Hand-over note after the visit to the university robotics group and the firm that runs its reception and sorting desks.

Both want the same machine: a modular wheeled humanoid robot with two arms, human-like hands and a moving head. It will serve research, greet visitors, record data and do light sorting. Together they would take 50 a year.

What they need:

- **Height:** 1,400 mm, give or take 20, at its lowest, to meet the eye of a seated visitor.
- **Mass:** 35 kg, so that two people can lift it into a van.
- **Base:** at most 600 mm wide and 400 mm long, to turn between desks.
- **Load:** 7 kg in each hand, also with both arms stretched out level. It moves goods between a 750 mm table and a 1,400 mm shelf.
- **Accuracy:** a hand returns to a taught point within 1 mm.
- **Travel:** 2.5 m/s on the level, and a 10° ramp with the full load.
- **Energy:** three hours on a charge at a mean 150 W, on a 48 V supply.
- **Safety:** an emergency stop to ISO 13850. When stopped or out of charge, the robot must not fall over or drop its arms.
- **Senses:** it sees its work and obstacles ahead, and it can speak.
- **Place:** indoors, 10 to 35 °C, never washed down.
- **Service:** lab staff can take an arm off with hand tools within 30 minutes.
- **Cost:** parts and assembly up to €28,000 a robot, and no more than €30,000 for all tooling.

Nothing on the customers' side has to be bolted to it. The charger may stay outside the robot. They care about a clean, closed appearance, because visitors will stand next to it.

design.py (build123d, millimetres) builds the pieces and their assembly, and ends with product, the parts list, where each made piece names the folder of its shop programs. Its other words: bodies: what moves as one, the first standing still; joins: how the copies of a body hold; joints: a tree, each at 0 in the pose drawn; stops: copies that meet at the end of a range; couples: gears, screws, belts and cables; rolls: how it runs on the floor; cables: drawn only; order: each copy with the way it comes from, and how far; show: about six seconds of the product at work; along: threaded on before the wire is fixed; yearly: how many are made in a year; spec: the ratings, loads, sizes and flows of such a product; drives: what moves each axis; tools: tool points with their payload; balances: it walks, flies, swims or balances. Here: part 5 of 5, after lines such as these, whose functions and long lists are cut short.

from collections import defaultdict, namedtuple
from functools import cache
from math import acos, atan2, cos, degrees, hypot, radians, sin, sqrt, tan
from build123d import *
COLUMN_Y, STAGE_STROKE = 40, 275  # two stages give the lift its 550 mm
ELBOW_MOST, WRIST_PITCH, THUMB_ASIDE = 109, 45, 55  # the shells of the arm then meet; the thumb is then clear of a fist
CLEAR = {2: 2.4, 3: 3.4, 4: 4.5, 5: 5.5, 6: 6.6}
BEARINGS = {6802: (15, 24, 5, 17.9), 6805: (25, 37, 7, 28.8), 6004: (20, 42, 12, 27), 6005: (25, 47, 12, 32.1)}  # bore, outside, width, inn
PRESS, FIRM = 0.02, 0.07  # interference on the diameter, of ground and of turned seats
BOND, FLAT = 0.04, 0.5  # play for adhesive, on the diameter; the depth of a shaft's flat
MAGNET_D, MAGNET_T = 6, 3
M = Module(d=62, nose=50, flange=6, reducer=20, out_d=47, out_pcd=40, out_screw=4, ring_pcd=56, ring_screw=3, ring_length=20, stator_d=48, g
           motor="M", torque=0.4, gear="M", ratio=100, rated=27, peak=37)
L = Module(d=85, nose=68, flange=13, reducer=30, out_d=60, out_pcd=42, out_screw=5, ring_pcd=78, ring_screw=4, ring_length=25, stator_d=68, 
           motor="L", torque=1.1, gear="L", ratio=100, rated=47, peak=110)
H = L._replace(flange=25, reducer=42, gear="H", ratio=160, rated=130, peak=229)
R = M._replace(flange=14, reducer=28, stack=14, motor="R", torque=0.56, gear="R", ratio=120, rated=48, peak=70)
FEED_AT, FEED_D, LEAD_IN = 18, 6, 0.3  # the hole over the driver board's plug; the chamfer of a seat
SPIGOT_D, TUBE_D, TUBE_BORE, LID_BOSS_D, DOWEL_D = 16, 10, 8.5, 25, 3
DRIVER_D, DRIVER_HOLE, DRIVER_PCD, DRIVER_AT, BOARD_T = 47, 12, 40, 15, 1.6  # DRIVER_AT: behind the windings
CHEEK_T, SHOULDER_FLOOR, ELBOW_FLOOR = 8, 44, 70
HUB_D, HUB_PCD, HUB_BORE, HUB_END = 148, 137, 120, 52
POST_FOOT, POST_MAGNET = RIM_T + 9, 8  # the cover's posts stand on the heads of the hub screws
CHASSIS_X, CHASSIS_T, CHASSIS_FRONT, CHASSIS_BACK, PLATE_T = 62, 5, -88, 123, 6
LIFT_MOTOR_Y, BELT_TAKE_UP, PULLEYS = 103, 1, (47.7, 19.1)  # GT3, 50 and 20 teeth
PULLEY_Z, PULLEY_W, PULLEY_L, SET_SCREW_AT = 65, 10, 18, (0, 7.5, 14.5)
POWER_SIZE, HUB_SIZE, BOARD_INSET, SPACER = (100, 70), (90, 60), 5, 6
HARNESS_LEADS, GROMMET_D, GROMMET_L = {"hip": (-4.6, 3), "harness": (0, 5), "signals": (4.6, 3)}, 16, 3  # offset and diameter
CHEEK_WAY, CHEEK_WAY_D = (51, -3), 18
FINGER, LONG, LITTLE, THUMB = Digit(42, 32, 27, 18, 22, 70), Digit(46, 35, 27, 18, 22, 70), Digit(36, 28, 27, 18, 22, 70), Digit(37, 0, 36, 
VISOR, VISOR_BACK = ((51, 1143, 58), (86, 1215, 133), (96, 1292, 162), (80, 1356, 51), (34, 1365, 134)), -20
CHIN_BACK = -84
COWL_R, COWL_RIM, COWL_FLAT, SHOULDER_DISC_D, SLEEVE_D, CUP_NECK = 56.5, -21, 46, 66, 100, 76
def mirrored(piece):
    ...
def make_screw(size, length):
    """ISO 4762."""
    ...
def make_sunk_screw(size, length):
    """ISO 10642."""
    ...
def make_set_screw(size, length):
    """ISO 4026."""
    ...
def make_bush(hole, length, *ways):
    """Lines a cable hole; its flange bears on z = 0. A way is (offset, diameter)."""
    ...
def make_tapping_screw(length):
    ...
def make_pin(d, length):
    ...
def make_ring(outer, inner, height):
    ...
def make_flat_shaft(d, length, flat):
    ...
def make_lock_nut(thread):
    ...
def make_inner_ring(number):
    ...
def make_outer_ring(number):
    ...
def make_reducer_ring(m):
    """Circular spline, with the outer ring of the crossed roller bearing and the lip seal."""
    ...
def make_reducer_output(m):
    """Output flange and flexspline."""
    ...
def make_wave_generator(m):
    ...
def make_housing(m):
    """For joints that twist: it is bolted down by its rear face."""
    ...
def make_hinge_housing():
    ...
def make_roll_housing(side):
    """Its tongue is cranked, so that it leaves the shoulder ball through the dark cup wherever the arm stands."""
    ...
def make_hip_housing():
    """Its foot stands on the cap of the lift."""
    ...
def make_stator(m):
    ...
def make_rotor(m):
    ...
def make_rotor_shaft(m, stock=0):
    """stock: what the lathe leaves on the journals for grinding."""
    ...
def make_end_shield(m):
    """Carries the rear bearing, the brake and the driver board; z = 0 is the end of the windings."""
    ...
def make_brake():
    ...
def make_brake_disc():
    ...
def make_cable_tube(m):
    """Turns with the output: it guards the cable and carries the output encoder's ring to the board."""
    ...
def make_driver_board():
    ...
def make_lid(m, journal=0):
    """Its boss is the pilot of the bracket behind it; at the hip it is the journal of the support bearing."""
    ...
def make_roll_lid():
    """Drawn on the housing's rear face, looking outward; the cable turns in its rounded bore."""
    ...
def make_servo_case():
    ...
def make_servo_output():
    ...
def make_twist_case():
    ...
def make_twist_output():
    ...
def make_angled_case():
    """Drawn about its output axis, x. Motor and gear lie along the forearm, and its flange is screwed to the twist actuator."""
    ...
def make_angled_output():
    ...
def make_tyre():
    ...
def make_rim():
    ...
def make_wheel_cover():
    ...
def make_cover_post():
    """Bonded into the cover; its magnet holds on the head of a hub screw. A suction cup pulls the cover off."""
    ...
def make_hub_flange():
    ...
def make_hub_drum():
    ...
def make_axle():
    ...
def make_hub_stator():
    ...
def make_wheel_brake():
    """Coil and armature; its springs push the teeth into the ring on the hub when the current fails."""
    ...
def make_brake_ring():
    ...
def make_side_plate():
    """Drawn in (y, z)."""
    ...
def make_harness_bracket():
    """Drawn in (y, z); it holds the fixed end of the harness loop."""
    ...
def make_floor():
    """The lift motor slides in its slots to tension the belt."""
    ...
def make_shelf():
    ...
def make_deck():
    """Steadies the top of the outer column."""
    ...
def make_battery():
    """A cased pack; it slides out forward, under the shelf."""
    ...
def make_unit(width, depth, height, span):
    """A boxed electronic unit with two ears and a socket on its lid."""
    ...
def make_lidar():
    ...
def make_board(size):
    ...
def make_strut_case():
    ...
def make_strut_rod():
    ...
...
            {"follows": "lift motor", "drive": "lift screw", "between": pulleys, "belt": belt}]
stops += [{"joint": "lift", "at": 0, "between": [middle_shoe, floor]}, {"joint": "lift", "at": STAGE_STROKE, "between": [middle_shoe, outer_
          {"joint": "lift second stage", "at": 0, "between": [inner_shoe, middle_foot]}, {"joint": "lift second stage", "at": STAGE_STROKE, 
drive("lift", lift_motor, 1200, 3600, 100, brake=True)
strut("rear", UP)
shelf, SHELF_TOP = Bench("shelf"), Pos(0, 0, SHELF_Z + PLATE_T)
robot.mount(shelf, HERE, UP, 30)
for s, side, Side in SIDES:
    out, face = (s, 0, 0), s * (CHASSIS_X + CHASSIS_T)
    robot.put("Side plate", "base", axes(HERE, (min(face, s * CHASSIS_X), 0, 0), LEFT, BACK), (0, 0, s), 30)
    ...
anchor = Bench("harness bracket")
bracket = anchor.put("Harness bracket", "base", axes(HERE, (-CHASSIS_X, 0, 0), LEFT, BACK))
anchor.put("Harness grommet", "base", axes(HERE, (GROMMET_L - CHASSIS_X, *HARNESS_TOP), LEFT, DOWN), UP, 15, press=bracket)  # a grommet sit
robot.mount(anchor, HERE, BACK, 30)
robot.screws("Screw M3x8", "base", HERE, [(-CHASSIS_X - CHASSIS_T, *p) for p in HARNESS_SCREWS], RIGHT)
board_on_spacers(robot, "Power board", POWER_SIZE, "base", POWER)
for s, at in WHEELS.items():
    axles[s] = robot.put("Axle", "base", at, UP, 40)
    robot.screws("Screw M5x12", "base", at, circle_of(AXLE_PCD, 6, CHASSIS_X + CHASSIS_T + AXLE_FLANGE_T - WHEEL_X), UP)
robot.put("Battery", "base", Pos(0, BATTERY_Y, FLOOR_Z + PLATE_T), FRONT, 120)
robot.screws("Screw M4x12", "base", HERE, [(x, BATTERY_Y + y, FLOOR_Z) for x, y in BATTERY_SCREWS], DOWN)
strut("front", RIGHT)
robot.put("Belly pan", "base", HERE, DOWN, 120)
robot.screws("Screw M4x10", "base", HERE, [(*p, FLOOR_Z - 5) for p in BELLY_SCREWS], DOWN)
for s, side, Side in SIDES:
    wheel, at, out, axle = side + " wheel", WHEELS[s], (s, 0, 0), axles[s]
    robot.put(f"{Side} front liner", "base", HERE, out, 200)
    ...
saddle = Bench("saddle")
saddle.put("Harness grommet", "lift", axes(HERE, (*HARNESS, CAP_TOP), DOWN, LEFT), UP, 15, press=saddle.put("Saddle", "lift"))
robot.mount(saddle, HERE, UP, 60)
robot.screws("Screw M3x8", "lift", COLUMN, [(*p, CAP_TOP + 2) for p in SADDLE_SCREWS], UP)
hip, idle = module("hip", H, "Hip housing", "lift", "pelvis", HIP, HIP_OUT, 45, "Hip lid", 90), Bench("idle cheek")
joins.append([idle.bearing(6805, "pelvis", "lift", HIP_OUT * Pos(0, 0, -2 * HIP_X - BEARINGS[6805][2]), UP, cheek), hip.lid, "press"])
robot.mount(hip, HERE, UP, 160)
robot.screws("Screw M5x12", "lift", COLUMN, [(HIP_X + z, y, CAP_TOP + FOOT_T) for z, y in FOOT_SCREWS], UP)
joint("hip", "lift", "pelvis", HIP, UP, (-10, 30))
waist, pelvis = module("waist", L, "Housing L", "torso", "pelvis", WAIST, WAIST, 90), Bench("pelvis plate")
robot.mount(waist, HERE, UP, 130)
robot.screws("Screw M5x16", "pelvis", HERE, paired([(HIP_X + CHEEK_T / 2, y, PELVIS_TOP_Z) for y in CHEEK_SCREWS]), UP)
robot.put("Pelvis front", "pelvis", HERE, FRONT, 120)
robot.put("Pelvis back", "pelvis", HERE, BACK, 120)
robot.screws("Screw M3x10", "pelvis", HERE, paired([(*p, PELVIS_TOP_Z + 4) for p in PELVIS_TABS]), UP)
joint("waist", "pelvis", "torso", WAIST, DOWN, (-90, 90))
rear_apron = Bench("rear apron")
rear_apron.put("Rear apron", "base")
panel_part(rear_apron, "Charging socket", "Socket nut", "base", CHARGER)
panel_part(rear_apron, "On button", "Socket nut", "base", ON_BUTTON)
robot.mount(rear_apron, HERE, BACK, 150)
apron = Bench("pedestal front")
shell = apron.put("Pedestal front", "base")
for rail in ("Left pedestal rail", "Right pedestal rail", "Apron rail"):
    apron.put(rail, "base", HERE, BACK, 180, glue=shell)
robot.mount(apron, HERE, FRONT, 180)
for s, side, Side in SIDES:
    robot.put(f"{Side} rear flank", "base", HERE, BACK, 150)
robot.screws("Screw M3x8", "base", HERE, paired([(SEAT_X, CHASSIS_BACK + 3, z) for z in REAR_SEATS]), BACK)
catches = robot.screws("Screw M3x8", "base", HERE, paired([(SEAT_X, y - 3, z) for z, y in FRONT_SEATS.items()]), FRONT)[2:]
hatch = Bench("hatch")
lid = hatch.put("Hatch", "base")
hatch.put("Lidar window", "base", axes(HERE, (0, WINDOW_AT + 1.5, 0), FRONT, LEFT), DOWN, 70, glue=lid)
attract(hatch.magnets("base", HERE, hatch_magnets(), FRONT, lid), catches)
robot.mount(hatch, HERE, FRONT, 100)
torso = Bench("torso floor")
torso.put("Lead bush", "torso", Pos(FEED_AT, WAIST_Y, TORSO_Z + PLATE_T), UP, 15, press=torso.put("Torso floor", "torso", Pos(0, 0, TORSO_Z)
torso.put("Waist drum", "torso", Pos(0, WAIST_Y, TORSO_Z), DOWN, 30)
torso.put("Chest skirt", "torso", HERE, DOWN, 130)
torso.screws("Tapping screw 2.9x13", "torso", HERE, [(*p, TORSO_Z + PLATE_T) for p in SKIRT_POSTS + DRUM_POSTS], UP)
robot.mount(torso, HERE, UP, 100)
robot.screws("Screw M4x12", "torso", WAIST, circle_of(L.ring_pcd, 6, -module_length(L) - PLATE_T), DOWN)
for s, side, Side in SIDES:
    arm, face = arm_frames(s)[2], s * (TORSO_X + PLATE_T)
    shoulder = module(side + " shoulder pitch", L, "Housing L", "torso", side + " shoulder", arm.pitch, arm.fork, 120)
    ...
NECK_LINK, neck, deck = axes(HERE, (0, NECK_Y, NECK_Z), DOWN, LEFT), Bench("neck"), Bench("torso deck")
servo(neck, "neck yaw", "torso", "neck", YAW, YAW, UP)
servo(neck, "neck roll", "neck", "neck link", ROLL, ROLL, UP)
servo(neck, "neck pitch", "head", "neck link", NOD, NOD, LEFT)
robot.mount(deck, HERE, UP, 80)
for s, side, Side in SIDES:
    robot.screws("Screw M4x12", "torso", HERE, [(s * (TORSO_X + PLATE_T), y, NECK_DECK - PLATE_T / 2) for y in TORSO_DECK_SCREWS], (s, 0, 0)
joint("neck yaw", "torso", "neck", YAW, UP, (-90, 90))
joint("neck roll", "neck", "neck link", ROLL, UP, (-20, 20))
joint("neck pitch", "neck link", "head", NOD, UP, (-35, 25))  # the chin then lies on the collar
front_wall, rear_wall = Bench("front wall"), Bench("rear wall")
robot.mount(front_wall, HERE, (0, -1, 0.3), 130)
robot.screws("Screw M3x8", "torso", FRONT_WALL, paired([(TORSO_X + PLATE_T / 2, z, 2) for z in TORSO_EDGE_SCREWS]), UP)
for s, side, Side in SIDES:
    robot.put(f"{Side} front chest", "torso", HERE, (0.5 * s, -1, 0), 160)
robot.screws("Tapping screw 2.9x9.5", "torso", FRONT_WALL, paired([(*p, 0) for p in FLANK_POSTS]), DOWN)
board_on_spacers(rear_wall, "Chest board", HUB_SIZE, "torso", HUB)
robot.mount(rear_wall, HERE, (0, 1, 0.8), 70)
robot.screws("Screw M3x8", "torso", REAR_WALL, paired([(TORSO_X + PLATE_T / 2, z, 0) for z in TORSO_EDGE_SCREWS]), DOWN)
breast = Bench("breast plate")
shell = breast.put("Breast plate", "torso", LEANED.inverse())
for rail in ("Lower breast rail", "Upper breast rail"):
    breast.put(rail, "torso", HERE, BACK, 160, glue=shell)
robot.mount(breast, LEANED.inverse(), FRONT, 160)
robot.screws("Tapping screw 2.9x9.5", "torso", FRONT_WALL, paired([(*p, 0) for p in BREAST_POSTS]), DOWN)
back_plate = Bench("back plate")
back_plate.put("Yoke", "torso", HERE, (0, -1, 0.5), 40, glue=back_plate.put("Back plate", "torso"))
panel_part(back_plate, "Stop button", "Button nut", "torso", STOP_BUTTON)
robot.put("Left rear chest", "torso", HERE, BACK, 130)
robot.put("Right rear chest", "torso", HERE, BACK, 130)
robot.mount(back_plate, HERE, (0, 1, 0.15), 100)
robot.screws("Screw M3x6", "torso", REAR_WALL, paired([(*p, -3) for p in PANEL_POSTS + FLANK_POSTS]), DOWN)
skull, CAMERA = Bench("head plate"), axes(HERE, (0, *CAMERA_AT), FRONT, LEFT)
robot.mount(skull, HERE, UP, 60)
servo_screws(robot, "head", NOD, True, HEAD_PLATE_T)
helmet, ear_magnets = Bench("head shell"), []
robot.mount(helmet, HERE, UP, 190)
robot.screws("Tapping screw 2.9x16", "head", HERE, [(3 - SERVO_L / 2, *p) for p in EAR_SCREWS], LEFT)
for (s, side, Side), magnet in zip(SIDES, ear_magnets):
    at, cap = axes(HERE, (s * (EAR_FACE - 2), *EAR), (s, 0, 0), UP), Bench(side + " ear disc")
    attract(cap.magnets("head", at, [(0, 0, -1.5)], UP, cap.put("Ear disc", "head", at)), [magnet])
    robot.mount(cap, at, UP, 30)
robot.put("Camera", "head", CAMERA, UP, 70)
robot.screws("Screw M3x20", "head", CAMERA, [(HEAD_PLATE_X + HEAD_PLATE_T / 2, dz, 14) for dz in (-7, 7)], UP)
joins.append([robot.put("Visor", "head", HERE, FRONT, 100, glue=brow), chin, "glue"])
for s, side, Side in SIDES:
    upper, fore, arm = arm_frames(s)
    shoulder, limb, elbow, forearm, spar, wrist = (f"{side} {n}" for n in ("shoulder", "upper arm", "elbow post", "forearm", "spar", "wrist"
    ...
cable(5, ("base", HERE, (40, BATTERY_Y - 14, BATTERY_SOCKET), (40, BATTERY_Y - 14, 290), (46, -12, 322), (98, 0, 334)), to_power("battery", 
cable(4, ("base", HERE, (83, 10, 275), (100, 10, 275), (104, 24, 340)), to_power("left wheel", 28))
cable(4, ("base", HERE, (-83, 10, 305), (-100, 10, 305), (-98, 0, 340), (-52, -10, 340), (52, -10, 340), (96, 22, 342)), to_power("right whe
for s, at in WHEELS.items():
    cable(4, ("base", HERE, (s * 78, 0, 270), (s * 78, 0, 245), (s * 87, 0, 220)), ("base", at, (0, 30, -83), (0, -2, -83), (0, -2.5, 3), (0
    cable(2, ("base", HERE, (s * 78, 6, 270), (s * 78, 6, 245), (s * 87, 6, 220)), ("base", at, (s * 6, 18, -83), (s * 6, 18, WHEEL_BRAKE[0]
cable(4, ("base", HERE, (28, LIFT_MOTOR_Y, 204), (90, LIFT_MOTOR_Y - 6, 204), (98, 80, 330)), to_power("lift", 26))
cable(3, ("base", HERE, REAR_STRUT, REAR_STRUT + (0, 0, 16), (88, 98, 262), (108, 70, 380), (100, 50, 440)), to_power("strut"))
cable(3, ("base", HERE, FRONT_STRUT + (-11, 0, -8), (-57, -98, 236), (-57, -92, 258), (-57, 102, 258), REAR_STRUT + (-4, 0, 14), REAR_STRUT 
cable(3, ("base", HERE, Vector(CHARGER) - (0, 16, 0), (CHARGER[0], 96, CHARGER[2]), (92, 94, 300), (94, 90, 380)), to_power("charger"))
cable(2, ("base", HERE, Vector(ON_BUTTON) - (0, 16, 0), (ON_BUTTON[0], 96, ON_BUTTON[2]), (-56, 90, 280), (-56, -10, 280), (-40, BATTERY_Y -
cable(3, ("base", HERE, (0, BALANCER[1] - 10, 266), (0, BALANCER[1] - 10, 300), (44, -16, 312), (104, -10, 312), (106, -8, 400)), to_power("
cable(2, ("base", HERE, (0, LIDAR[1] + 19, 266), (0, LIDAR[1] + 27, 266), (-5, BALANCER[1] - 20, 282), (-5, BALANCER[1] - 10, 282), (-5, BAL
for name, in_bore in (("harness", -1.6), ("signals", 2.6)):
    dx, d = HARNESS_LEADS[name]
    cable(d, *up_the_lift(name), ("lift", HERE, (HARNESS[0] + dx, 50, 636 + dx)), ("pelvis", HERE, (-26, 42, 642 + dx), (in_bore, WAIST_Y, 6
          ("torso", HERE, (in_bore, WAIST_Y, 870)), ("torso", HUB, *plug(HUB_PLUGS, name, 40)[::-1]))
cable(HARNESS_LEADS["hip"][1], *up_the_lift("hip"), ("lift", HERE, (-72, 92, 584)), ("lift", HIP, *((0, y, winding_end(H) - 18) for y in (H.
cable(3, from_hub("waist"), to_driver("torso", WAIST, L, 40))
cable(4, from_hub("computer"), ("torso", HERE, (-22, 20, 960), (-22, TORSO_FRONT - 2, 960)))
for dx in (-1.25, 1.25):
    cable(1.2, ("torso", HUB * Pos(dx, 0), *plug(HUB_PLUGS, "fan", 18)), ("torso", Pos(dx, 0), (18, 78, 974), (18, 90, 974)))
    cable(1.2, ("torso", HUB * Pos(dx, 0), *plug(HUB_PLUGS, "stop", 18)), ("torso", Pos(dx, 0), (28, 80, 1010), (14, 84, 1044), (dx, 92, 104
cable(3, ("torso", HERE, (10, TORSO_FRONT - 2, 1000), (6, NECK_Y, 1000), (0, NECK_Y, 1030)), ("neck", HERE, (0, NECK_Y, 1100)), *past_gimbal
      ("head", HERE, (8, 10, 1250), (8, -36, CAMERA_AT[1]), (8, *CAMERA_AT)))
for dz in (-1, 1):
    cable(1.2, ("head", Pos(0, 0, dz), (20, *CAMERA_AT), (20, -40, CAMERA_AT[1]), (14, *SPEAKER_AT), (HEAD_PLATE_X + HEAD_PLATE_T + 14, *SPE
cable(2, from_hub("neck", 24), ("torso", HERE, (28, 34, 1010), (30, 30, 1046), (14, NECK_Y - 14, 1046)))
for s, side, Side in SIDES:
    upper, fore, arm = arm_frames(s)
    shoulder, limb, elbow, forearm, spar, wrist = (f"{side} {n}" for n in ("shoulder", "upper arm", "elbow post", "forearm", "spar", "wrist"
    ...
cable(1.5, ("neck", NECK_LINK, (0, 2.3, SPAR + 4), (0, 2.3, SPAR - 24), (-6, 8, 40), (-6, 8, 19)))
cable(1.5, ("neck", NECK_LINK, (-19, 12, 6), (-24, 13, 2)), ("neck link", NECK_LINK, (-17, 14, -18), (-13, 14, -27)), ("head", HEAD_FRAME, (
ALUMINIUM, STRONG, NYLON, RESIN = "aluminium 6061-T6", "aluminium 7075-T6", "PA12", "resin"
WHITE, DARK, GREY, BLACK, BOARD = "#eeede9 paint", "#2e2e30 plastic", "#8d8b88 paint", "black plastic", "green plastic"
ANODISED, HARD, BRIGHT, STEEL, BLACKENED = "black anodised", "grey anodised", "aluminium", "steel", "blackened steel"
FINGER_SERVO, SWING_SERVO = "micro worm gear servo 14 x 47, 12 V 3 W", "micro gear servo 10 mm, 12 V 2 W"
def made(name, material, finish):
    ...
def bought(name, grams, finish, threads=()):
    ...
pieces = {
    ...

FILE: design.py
    "Left inner forearm": made("Left inner forearm", NYLON, WHITE),
    "Right inner forearm": made("Right inner forearm", NYLON, WHITE),
    "Elbow cap": made("Elbow cap", NYLON, DARK),
    "Wrist collar": made("Wrist collar", NYLON, DARK),
    "Wrist cuff": made("Wrist cuff", NYLON, DARK),
    "Left palm": made("Left palm", NYLON, DARK),
    "Right palm": made("Right palm", NYLON, DARK),
    "Left hand back": made("Left hand back", NYLON, WHITE),
    "Right hand back": made("Right hand back", NYLON, WHITE),
    "Left thenar": made("Left thenar", NYLON, DARK),
    "Right thenar": made("Right thenar", NYLON, DARK),
    "Finger root": made("Finger root", NYLON, DARK),
    "Long root": made("Long root", NYLON, DARK),
    "Little root": made("Little root", NYLON, DARK),
    "Thumb root": made("Thumb root", NYLON, DARK),
    "Finger middle": made("Finger middle", NYLON, DARK),
    "Long middle": made("Long middle", NYLON, DARK),
    "Little middle": made("Little middle", NYLON, DARK),
    "Finger tip": made("Finger tip", NYLON, DARK),

    "Thumb tip": made("Thumb tip", NYLON, DARK),
    "Finger servo": bought(FINGER_SERVO, 20, BLACK),
    "Finger servo lever": bought(FINGER_SERVO, 3, ANODISED),
    "Swing servo": bought(SWING_SERVO, 9, BLACK),
    "Swing shaft": bought(SWING_SERVO, 1, STEEL),
    "Hand controller": bought("six-channel servo controller with CAN, 48 V to 12 V 3 A", 12, BOARD),
    "Dowel 3x8": {"bought": "ISO2338 3x8"},
    "Dowel 3x16": {"bought": "ISO2338 3x16"},
    "Dowel 4x8": {"bought": "ISO2338 4x8"},
    "Screw M2x16": {"bought": "ISO4762 M2x16", "finish": BLACKENED},
    "Screw M3x6": {"bought": "ISO4762 M3x6", "finish": BLACKENED},
    "Screw M3x8": {"bought": "ISO4762 M3x8", "finish": BLACKENED},
    "Screw M3x10": {"bought": "ISO4762 M3x10", "finish": BLACKENED},
    "Screw M3x12": {"bought": "ISO4762 M3x12", "finish": BLACKENED},
    "Screw M3x14": {"bought": "ISO4762 M3x14", "finish": BLACKENED},
    "Screw M3x20": {"bought": "ISO4762 M3x20", "finish": BLACKENED},
    "Screw M4x10": {"bought": "ISO4762 M4x10", "finish": BLACKENED},
    "Screw M4x12": {"bought": "ISO4762 M4x12", "finish": BLACKENED},
    "Screw M4x14": {"bought": "ISO4762 M4x14", "finish": BLACKENED},
    "Screw M4x16": {"bought": "ISO4762 M4x16", "finish": BLACKENED},
    "Screw M4x25": {"bought": "ISO4762 M4x25", "finish": BLACKENED},
    "Screw M5x12": {"bought": "ISO4762 M5x12", "finish": BLACKENED},
    "Screw M5x16": {"bought": "ISO4762 M5x16", "finish": BLACKENED},
    "Screw M5x25": {"bought": "ISO4762 M5x25", "finish": BLACKENED},
    "Screw M6x12": {"bought": "ISO4762 M6x12", "finish": BLACKENED},
    "Set screw M3x4": {"bought": "ISO4026 M3x4"},
    "Sunk screw M2x6": {"bought": "ISO10642 M2x6", "finish": BLACKENED},
    "Sunk screw M3x8": {"bought": "ISO10642 M3x8", "finish": BLACKENED},
    "Sunk screw M3x10": {"bought": "ISO10642 M3x10", "finish": BLACKENED},
    "Sunk screw M3x12": {"bought": "ISO10642 M3x12", "finish": BLACKENED},
    "Tapping screw 2.9x9.5": {"bought": "TAPPING 2.9x9.5"},
    "Tapping screw 2.9x13": {"bought": "TAPPING 2.9x13"},
    "Tapping screw 2.9x16": {"bought": "TAPPING 2.9x16"},
}


def copies(name, piece):
    return [Compound(piece.wrapped.Moved(at.wrapped)) for at in places[name]]


if __name__ == "__main__":
    assembly = Compound(children=[
        *copies("Reducer ring M", make_reducer_ring(M)),  # Reducer ring M
        *copies("Reducer output M", make_reducer_output(M)),  # Reducer output M
        *copies("Wave generator M", make_wave_generator(M)),  # Wave generator M
        *copies("Stator M", make_stator(M)),  # Stator M
        *copies("Rotor M", make_rotor(M)),  # Rotor M
        *copies("Housing M", make_housing(M)),  # Housing M
        *copies("Rotor shaft M", make_rotor_shaft(M)),  # Rotor shaft M
        *copies("End shield M", make_end_shield(M)),  # End shield M
        *copies("Cable tube M", make_cable_tube(M)),  # Cable tube M
        *copies("Lid M", make_lid(M)),  # Lid M
        *copies("Reducer ring R", make_reducer_ring(R)),  # Reducer ring R
        *copies("Reducer output R", make_reducer_output(R)),  # Reducer output R
        *copies("Wave generator R", make_wave_generator(R)),  # Wave generator R
        *copies("Stator R", make_stator(R)),  # Stator R
        *copies("Rotor R", make_rotor(R)),  # Rotor R
        *copies("Rotor shaft R", make_rotor_shaft(R)),  # Rotor shaft R
        *copies("Cable tube R", make_cable_tube(R)),  # Cable tube R
        *copies("Reducer ring L", make_reducer_ring(L)),  # Reducer ring L
        *copies("Reducer output L", make_reducer_output(L)),  # Reducer output L
        *copies("Wave generator L", make_wave_generator(L)),  # Wave generator L
        *copies("Stator L", make_stator(L)),  # Stator L
        *copies("Rotor L", make_rotor(L)),  # Rotor L
        *copies("Housing L", make_housing(L)),  # Housing L
        *copies("Rotor shaft L", make_rotor_shaft(L)),  # Rotor shaft L
        *copies("End shield L", make_end_shield(L)),  # End shield L
        *copies("Cable tube L", make_cable_tube(L)),  # Cable tube L
        *copies("Lid L", make_lid(L)),  # Lid L
        *copies("Reducer ring H", make_reducer_ring(H)),  # Reducer ring H
        *copies("Reducer output H", make_reducer_output(H)),  # Reducer output H
        *copies("Wave generator H", make_wave_generator(H)),  # Wave generator H
        *copies("Cable tube H", make_cable_tube(H)),  # Cable tube H
        *copies("Hinge housing", make_hinge_housing()),  # Hinge housing
        *copies("Left roll housing", make_roll_housing(1)),  # Left roll housing
        *copies("Right roll housing", make_roll_housing(-1)),  # Right roll housing
        *copies("Roll lid", make_roll_lid()),  # Roll lid
        *copies("Hip housing", make_hip_housing()),  # Hip housing
        *copies("Hip lid", make_lid(L, BEARINGS[6805][2])),  # Hip lid
        *copies("Brake", make_brake()),  # Brake
        *copies("Brake disc", make_brake_disc()),  # Brake disc
        *copies("Motor encoder ring", make_ring(24, 15 + BOND, 1.5)),  # Motor encoder ring
        *copies("Output encoder ring", make_ring(16, TUBE_D - PRESS, 1.5)),  # Output encoder ring
        *copies("Joint driver", make_driver_board()),  # Joint driver
        *copies("Power board", make_board(POWER_SIZE)),  # Power board
        *copies("Chest board", make_board(HUB_SIZE)),  # Chest board
        *copies("Outer ring 6802", make_outer_ring(6802)),  # Outer ring 6802
        *copies("Inner ring 6802", make_inner_ring(6802)),  # Inner ring 6802
        *copies("Outer ring 6805", make_outer_ring(6805)),  # Outer ring 6805
        *copies("Inner ring 6805", make_inner_ring(6805)),  # Inner ring 6805
        *copies("Outer ring 6004", make_outer_ring(6004)),  # Outer ring 6004
        *copies("Inner ring 6004", make_inner_ring(6004)),  # Inner ring 6004
        *copies("Outer ring 6005", make_outer_ring(6005)),  # Outer ring 6005
        *copies("Inner ring 6005", make_inner_ring(6005)),  # Inner ring 6005
        *copies("Actuator case", make_servo_case()),  # Actuator case
        *copies("Actuator output", make_servo_output()),  # Actuator output
        *copies("Twist case", make_twist_case()),  # Twist case
        *copies("Twist output", make_twist_output()),  # Twist output
        *copies("Angled case", make_angled_case()),  # Angled case
        *copies("Angled output", make_angled_output()),  # Angled output
        *copies("Tyre", make_tyre()),  # Tyre
        *copies("Rim", make_rim()),  # Rim
        *copies("Wheel cover", make_wheel_cover()),  # Wheel cover
        *copies("Cover post", make_cover_post()),  # Cover post
        *copies("Cover magnet", make_rod(POST_MAGNET, MAGNET_T)),  # Cover magnet
        *copies("Hub flange", make_hub_flange()),  # Hub flange
        *copies("Hub drum", make_hub_drum()),  # Hub drum
        *copies("Axle", make_axle()),  # Axle
        *copies("Hub stator", make_hub_stator()),  # Hub stator
        *copies("Hub rotor", make_ring(HUB_BORE, 111, 22)),  # Hub rotor
        *copies("Wheel brake", make_wheel_brake()),  # Wheel brake
        *copies("Wheel brake ring", make_brake_ring()),  # Wheel brake ring
        *copies("Wheel encoder ring", make_ring(96, 86, 6.5)),  # Wheel encoder ring
        *copies("Wheel sensor ring", make_ring(98, 74, BOARD_T)),  # Wheel sensor ring
        *copies("Axle washer", make_ring(26, CLEAR[6], 2)),  # Axle washer
        *copies("Side plate", make_side_plate()),  # Side plate
        *copies("Floor", make_floor()),  # Floor
        *copies("Shelf", make_shelf()),  # Shelf
        *copies("Deck", make_deck()),  # Deck
        *copies("Inner foot", make_column_foot("inner")),  # Inner foot
        *copies("Middle foot", make_column_foot("middle")),  # Middle foot
        *copies("Column cap", make_column_cap()),  # Column cap
        *copies("Pelvis plate", make_pelvis_plate()),  # Pelvis plate
        *copies("Torso floor", make_torso_floor()),  # Torso floor
        *copies("Torso side", make_torso_side()),  # Torso side
        *copies("Torso deck", make_torso_deck()),  # Torso deck
        *copies("Front wall", make_torso_wall(False)),  # Front wall
        *copies("Rear wall", make_torso_wall(True)),  # Rear wall
        *copies("Head plate", make_head_plate()),  # Head plate
        *copies("Harness bracket", make_harness_bracket()),  # Harness bracket
        *copies("Driven cheek", make_hip_cheek(True)),  # Driven cheek
        *copies("Idle cheek", make_hip_cheek(False)),  # Idle cheek
        *copies("Outer column", make_column("outer")),  # Outer column
        *copies("Middle column", make_column("middle")),  # Middle column
        *copies("Inner column", make_column("inner")),  # Inner column
        *copies("Outer collar", make_glide_collar("outer", "middle")),  # Outer collar
        *copies("Middle collar", make_glide_collar("middle", "inner")),  # Middle collar
        *copies("Middle shoe", make_glide_shoe("middle", "outer")),  # Middle shoe
        *copies("Inner shoe", make_glide_shoe("inner", "middle")),  # Inner shoe
        *copies("Lift screw", make_lift_screw()),  # Lift screw
        *copies("Hollow screw", make_lift_sleeve()),  # Hollow screw
        *copies("First nut", make_lift_nut("middle")),  # First nut
        *copies("Second nut", make_lift_nut("inner")),  # Second nut
        *copies("Screw support", make_screw_support()),  # Screw support
        *copies("Support bearing", make_ring(16, 8, 10 + PLATE_T)),  # Support bearing
        *copies("Lift motor", make_lift_motor()),  # Lift motor
        *copies("Lift motor shaft", make_flat_shaft(8, 56, PULLEY_L)),  # Lift motor shaft
        *copies("Screw pulley", make_pulley(PULLEYS[0])),  # Screw pulley
        *copies("Motor pulley", make_pulley(PULLEYS[1])),  # Motor pulley
        *copies("Lift belt", make_belt()),  # Lift belt
        *copies("Strut case", make_strut_case()),  # Strut case
        *copies("Strut rod", make_strut_rod()),  # Strut rod
        *copies("Battery", make_battery()),  # Battery
        *copies("Lidar", make_lidar()),  # Lidar
        *copies("Balance controller", make_unit(50, 30, 14, 30)),  # Balance controller
        *copies("Wheel driver", make_unit(58, 40, 16, 34)),  # Wheel driver
        *copies("Charging socket", make_panel_part(12, 16, 3, 16)),  # Charging socket
        *copies("On button", make_panel_part(12, 16, 3, 16)),  # On button
        *copies("Socket nut", make_lock_nut(12)),  # Socket nut
        *copies("Button nut", make_lock_nut(16)),  # Button nut
        *copies("Stop button", make_panel_part(16, 30, 18, 21)),  # Stop button
        *copies("Spacer", make_ring(6, 3.2, SPACER)),  # Spacer
        *copies("Harness grommet", make_bush(GROMMET_D, GROMMET_L, *HARNESS_LEADS.values())),  # Harness grommet
        *copies("Cheek bush", make_bush(CHEEK_WAY_D, CHEEK_T, (0, 15))),  # Cheek bush
        *copies("Lead bush", make_bush(FEED_D, PLATE_T, (0, 4))),  # Lead bush
        *copies("Magnet", make_rod(MAGNET_D, MAGNET_T)),  # Magnet
        *copies("Computer", make_computer()),  # Computer
        *copies("Fan", make_fan()),  # Fan
        *copies("Camera", make_camera()),  # Camera
        *copies("Speaker", make_speaker()),  # Speaker
        *copies("Pedestal front", make_pedestal_front()),  # Pedestal front
        *copies("Left pedestal rail", make_pedestal_rail()),  # Left pedestal rail
        *copies("Right pedestal rail", mirrored(make_pedestal_rail())),  # Right pedestal rail
        *copies("Apron rail", make_apron_rail()),  # Apron rail
        *copies("Left rear flank", make_rear_flank()),  # Left rear flank
        *copies("Right rear flank", mirrored(make_rear_flank())),  # Right rear flank
        *copies("Rear apron", make_rear_apron()),  # Rear apron
        *copies("Hatch", make_hatch()),  # Hatch
        *copies("Lidar window", make_lidar_window()),  # Lidar window
        *copies("Left front liner", make_arch_liner(-1)),  # Left front liner
        *copies("Right front liner", mirrored(make_arch_liner(-1))),  # Right front liner
        *copies("Left rear liner", make_arch_liner(1)),  # Left rear liner
        *copies("Right rear liner", mirrored(make_arch_liner(1))),  # Right rear liner
        *copies("Motor drum", make_motor_drum()),  # Motor drum
        *copies("Belly pan", make_belly_pan()),  # Belly pan
        *copies("Saddle", make_saddle()),  # Saddle
        *copies("Waist post", make_waist_post()),  # Waist post
        *copies("Pelvis front", make_pelvis_shell(-1)),  # Pelvis front
        *copies("Pelvis back", make_pelvis_shell(1)),  # Pelvis back
        *copies("Left hip arch", make_hip_arch()),  # Left hip arch
        *copies("Right hip arch", mirrored(make_hip_arch())),  # Right hip arch
        *copies("Pelvis deck", make_pelvis_deck()),  # Pelvis deck
        *copies("Breast plate", make_breast_plate()),  # Breast plate
        *copies("Lower breast rail", make_breast_rail(0)),  # Lower breast rail
        *copies("Upper breast rail", make_breast_rail(1)),  # Upper breast rail
        *copies("Back plate", make_back_plate()),  # Back plate
        *copies("Yoke", make_yoke()),  # Yoke
        *copies("Left front chest", make_chest_flank(-1)),  # Left front chest
        *copies("Right front chest", mirrored(make_chest_flank(-1))),  # Right front chest
        *copies("Left rear chest", make_chest_flank(1)),  # Left rear chest
        *copies("Right rear chest", mirrored(make_chest_flank(1))),  # Right rear chest
        *copies("Chest skirt", make_chest_skirt()),  # Chest skirt
        *copies("Waist drum", make_waist_drum()),  # Waist drum
        *copies("Left socket ring", make_socket_ring()),  # Left socket ring
        *copies("Right socket ring", mirrored(make_socket_ring())),  # Right socket ring
        *copies("Neck collar", make_neck_collar()),  # Neck collar
        *copies("Neck sleeve", make_neck_sleeve()),  # Neck sleeve
        *copies("Head shell", make_head_shell()),  # Head shell
        *copies("Brow rail", make_visor_rail(VISOR[-1][1], 30, VISOR_BACK)),  # Brow rail
        *copies("Chin rail", make_visor_rail(VISOR[0][1] + 1, 14, CHIN_BACK)),  # Chin rail
        *copies("Visor", make_visor()),  # Visor
        *copies("Left ear", make_ear(1)),  # Left ear
        *copies("Right ear", make_ear(-1)),  # Right ear
        *copies("Ear disc", make_ear_disc()),  # Ear disc
        *copies("Shoulder disc", make_disc(SHOULDER_DISC_D)),  # Shoulder disc
        *copies("Elbow disc", make_disc(M.d - 12)),  # Elbow disc
        *copies("Left shoulder fork", make_shoulder_fork(1)),  # Left shoulder fork
        *copies("Right shoulder fork", make_shoulder_fork(-1)),  # Right shoulder fork
        *copies("Elbow fork", make_fork(M, ELBOW_REACH)),  # Elbow fork
        *copies("Shoulder bracket", make_shoulder_bracket()),  # Shoulder bracket
        *copies("Elbow bracket", make_elbow_bracket()),  # Elbow bracket
        *copies("Spar", make_spar()),  # Spar
        *copies("Gimbal link", make_gimbal_link()),  # Gimbal link
        *copies("Left shoulder sleeve", make_shoulder_sleeve(1)),  # Left shoulder sleeve
        *copies("Right shoulder sleeve", make_shoulder_sleeve(-1)),  # Right shoulder sleeve
        *copies("Left shoulder cup", make_shoulder_cup()),  # Left shoulder cup
        *copies("Right shoulder cup", mirrored(make_shoulder_cup())),  # Right shoulder cup
        *copies("Throat", make_throat()),  # Throat
        *copies("Left cowl", make_cowl()),  # Left cowl
        *copies("Right cowl", mirrored(make_cowl())),  # Right cowl
        *copies("Left outer upper arm", make_upper_arm_shell(1)),  # Left outer upper arm
        *copies("Right outer upper arm", mirrored(make_upper_arm_shell(1))),  # Right outer upper arm
        *copies("Left inner upper arm", make_upper_arm_shell(-1)),  # Left inner upper arm
        *copies("Right inner upper arm", mirrored(make_upper_arm_shell(-1))),  # Right inner upper arm
        *copies("Left outer forearm", make_forearm_shell(1)),  # Left outer forearm
        *copies("Right outer forearm", mirrored(make_forearm_shell(1))),  # Right outer forearm
        *copies("Left inner forearm", make_forearm_shell(-1)),  # Left inner forearm
        *copies("Right inner forearm", mirrored(make_forearm_shell(-1))),  # Right inner forearm
        *copies("Elbow cap", make_elbow_cap()),  # Elbow cap
        *copies("Wrist collar", make_wrist_collar()),  # Wrist collar
        *copies("Wrist cuff", make_wrist_cuff()),  # Wrist cuff
        *copies("Left palm", make_palm()),  # Left palm
        *copies("Right palm", mirrored(make_palm())),  # Right palm
        *copies("Left hand back", make_hand_back()),  # Left hand back
        *copies("Right hand back", mirrored(make_hand_back())),  # Right hand back
        *copies("Left thenar", make_thenar()),  # Left thenar
        *copies("Right thenar", mirrored(make_thenar())),  # Right thenar
        *copies("Finger root", make_root_segment(FINGER)),  # Finger root
        *copies("Long root", make_root_segment(LONG)),  # Long root
        *copies("Little root", make_root_segment(LITTLE)),  # Little root
        *copies("Thumb root", make_root_segment(THUMB)),  # Thumb root
        *copies("Finger middle", make_middle_segment(FINGER)),  # Finger middle
        *copies("Long middle", make_middle_segment(LONG)),  # Long middle
        *copies("Little middle", make_middle_segment(LITTLE)),  # Little middle
        *copies("Finger tip", make_tip_segment(FINGER)),  # Finger tip
        *copies("Thumb tip", make_tip_segment(THUMB)),  # Thumb tip
        *copies("Finger servo", make_finger_servo()),  # Finger servo
        *copies("Finger servo lever", make_finger_lever()),  # Finger servo lever
        *copies("Swing servo", make_swing_servo()),  # Swing servo
        *copies("Swing shaft", make_flat_shaft(3, 15, 8)),  # Swing shaft
        *copies("Hand controller", make_hand_controller()),  # Hand controller
        *copies("Dowel 3x8", make_pin(3, 8)),  # Dowel 3x8
        *copies("Dowel 3x16", make_pin(3, 16)),  # Dowel 3x16
        *copies("Dowel 4x8", make_pin(4, 8)),  # Dowel 4x8
        *copies("Screw M2x16", make_screw(2, 16)),  # Screw M2x16
        *copies("Screw M3x6", make_screw(3, 6)),  # Screw M3x6
        *copies("Screw M3x8", make_screw(3, 8)),  # Screw M3x8
        *copies("Screw M3x10", make_screw(3, 10)),  # Screw M3x10
        *copies("Screw M3x12", make_screw(3, 12)),  # Screw M3x12
        *copies("Screw M3x14", make_screw(3, 14)),  # Screw M3x14
        *copies("Screw M3x20", make_screw(3, 20)),  # Screw M3x20
        *copies("Screw M4x10", make_screw(4, 10)),  # Screw M4x10
        *copies("Screw M4x12", make_screw(4, 12)),  # Screw M4x12
        *copies("Screw M4x14", make_screw(4, 14)),  # Screw M4x14
        *copies("Screw M4x16", make_screw(4, 16)),  # Screw M4x16
        *copies("Screw M4x25", make_screw(4, 25)),  # Screw M4x25
        *copies("Screw M5x12", make_screw(5, 12)),  # Screw M5x12
        *copies("Screw M5x16", make_screw(5, 16)),  # Screw M5x16
        *copies("Screw M5x25", make_screw(5, 25)),  # Screw M5x25
        *copies("Screw M6x12", make_screw(6, 12)),  # Screw M6x12
        *copies("Set screw M3x4", make_set_screw(3, 4)),  # Set screw M3x4
        *copies("Sunk screw M2x6", make_sunk_screw(2, 6)),  # Sunk screw M2x6
        *copies("Sunk screw M3x8", make_sunk_screw(3, 8)),  # Sunk screw M3x8
        *copies("Sunk screw M3x10", make_sunk_screw(3, 10)),  # Sunk screw M3x10
        *copies("Sunk screw M3x12", make_sunk_screw(3, 12)),  # Sunk screw M3x12
        *copies("Tapping screw 2.9x9.5", make_tapping_screw(9.5)),  # Tapping screw 2.9x9.5
        *copies("Tapping screw 2.9x13", make_tapping_screw(13)),  # Tapping screw 2.9x13
        *copies("Tapping screw 2.9x16", make_tapping_screw(16)),  # Tapping screw 2.9x16
    ])


def both_arms(**moves):
    return {f"{side} {name.replace('_', ' ')}": value for side in ("left", "right") for name, value in moves.items()}


GRIP, OPEN = (both_arms(index=a, middle=a, ring=a, little=a, thumb=a / 4) for a in (40, 0))

product = {
    "name": "Modular wheeled humanoid",
    "yearly": 50,  # pilot batches
    "pieces": pieces,
    "bodies": dict(bodies),
    "joins": joins,
    "joints": joints,
    "drives": drives,
    "couples": couples,
    "stops": stops,
    "tools": tools,
    "balances": True,
    "rolls": {"along": [0, -1, 0], "wheels": [["left wheel", "Tyre-1"], ["right wheel", "Tyre-2"]]},
    "cables": cables,
    "order": robot.steps,
    "show": [
        {"move": {"roll": 300, "neck pitch": 15, "hip": 15, **both_arms(shoulder_pitch=45, shoulder_roll=15, elbow=30, arm_twist=15, wrist_pitch=-20, thumb_swing=THUMB_ASIDE)}, "seconds": 1.5},
        {"move": {**GRIP, **both_arms(shoulder_roll=-5, arm_twist=0, wrist_pitch=0, wrist_deviation=15)}, "seconds": 0.8},
        {"move": {"lift": STAGE_STROKE, "hip": 0, "neck pitch": -10, **both_arms(shoulder_pitch=60, elbow=50, forearm_twist=30)}, "seconds": 1.8},
        {"move": {"waist": 50, "neck yaw": 30, "neck roll": 10, **both_arms(shoulder_pitch=90, elbow=10)}, "seconds": 1.2},
        {"move": {**OPEN, **both_arms(shoulder_roll=25)}, "seconds": 0.6},
        {"move": {"roll": 0, "lift": 0, "waist": 0, "neck yaw": 0, "neck roll": 0, "neck pitch": 0,
                  **both_arms(shoulder_pitch=0, shoulder_roll=0, elbow=0, forearm_twist=0, wrist_deviation=0, thumb_swing=0)}, "seconds": 1.8}],
    "spec": {"size": [None, None, 1400], "grams": 35000, "volts": 48, "watts": 150, "run_hours": 3},
}
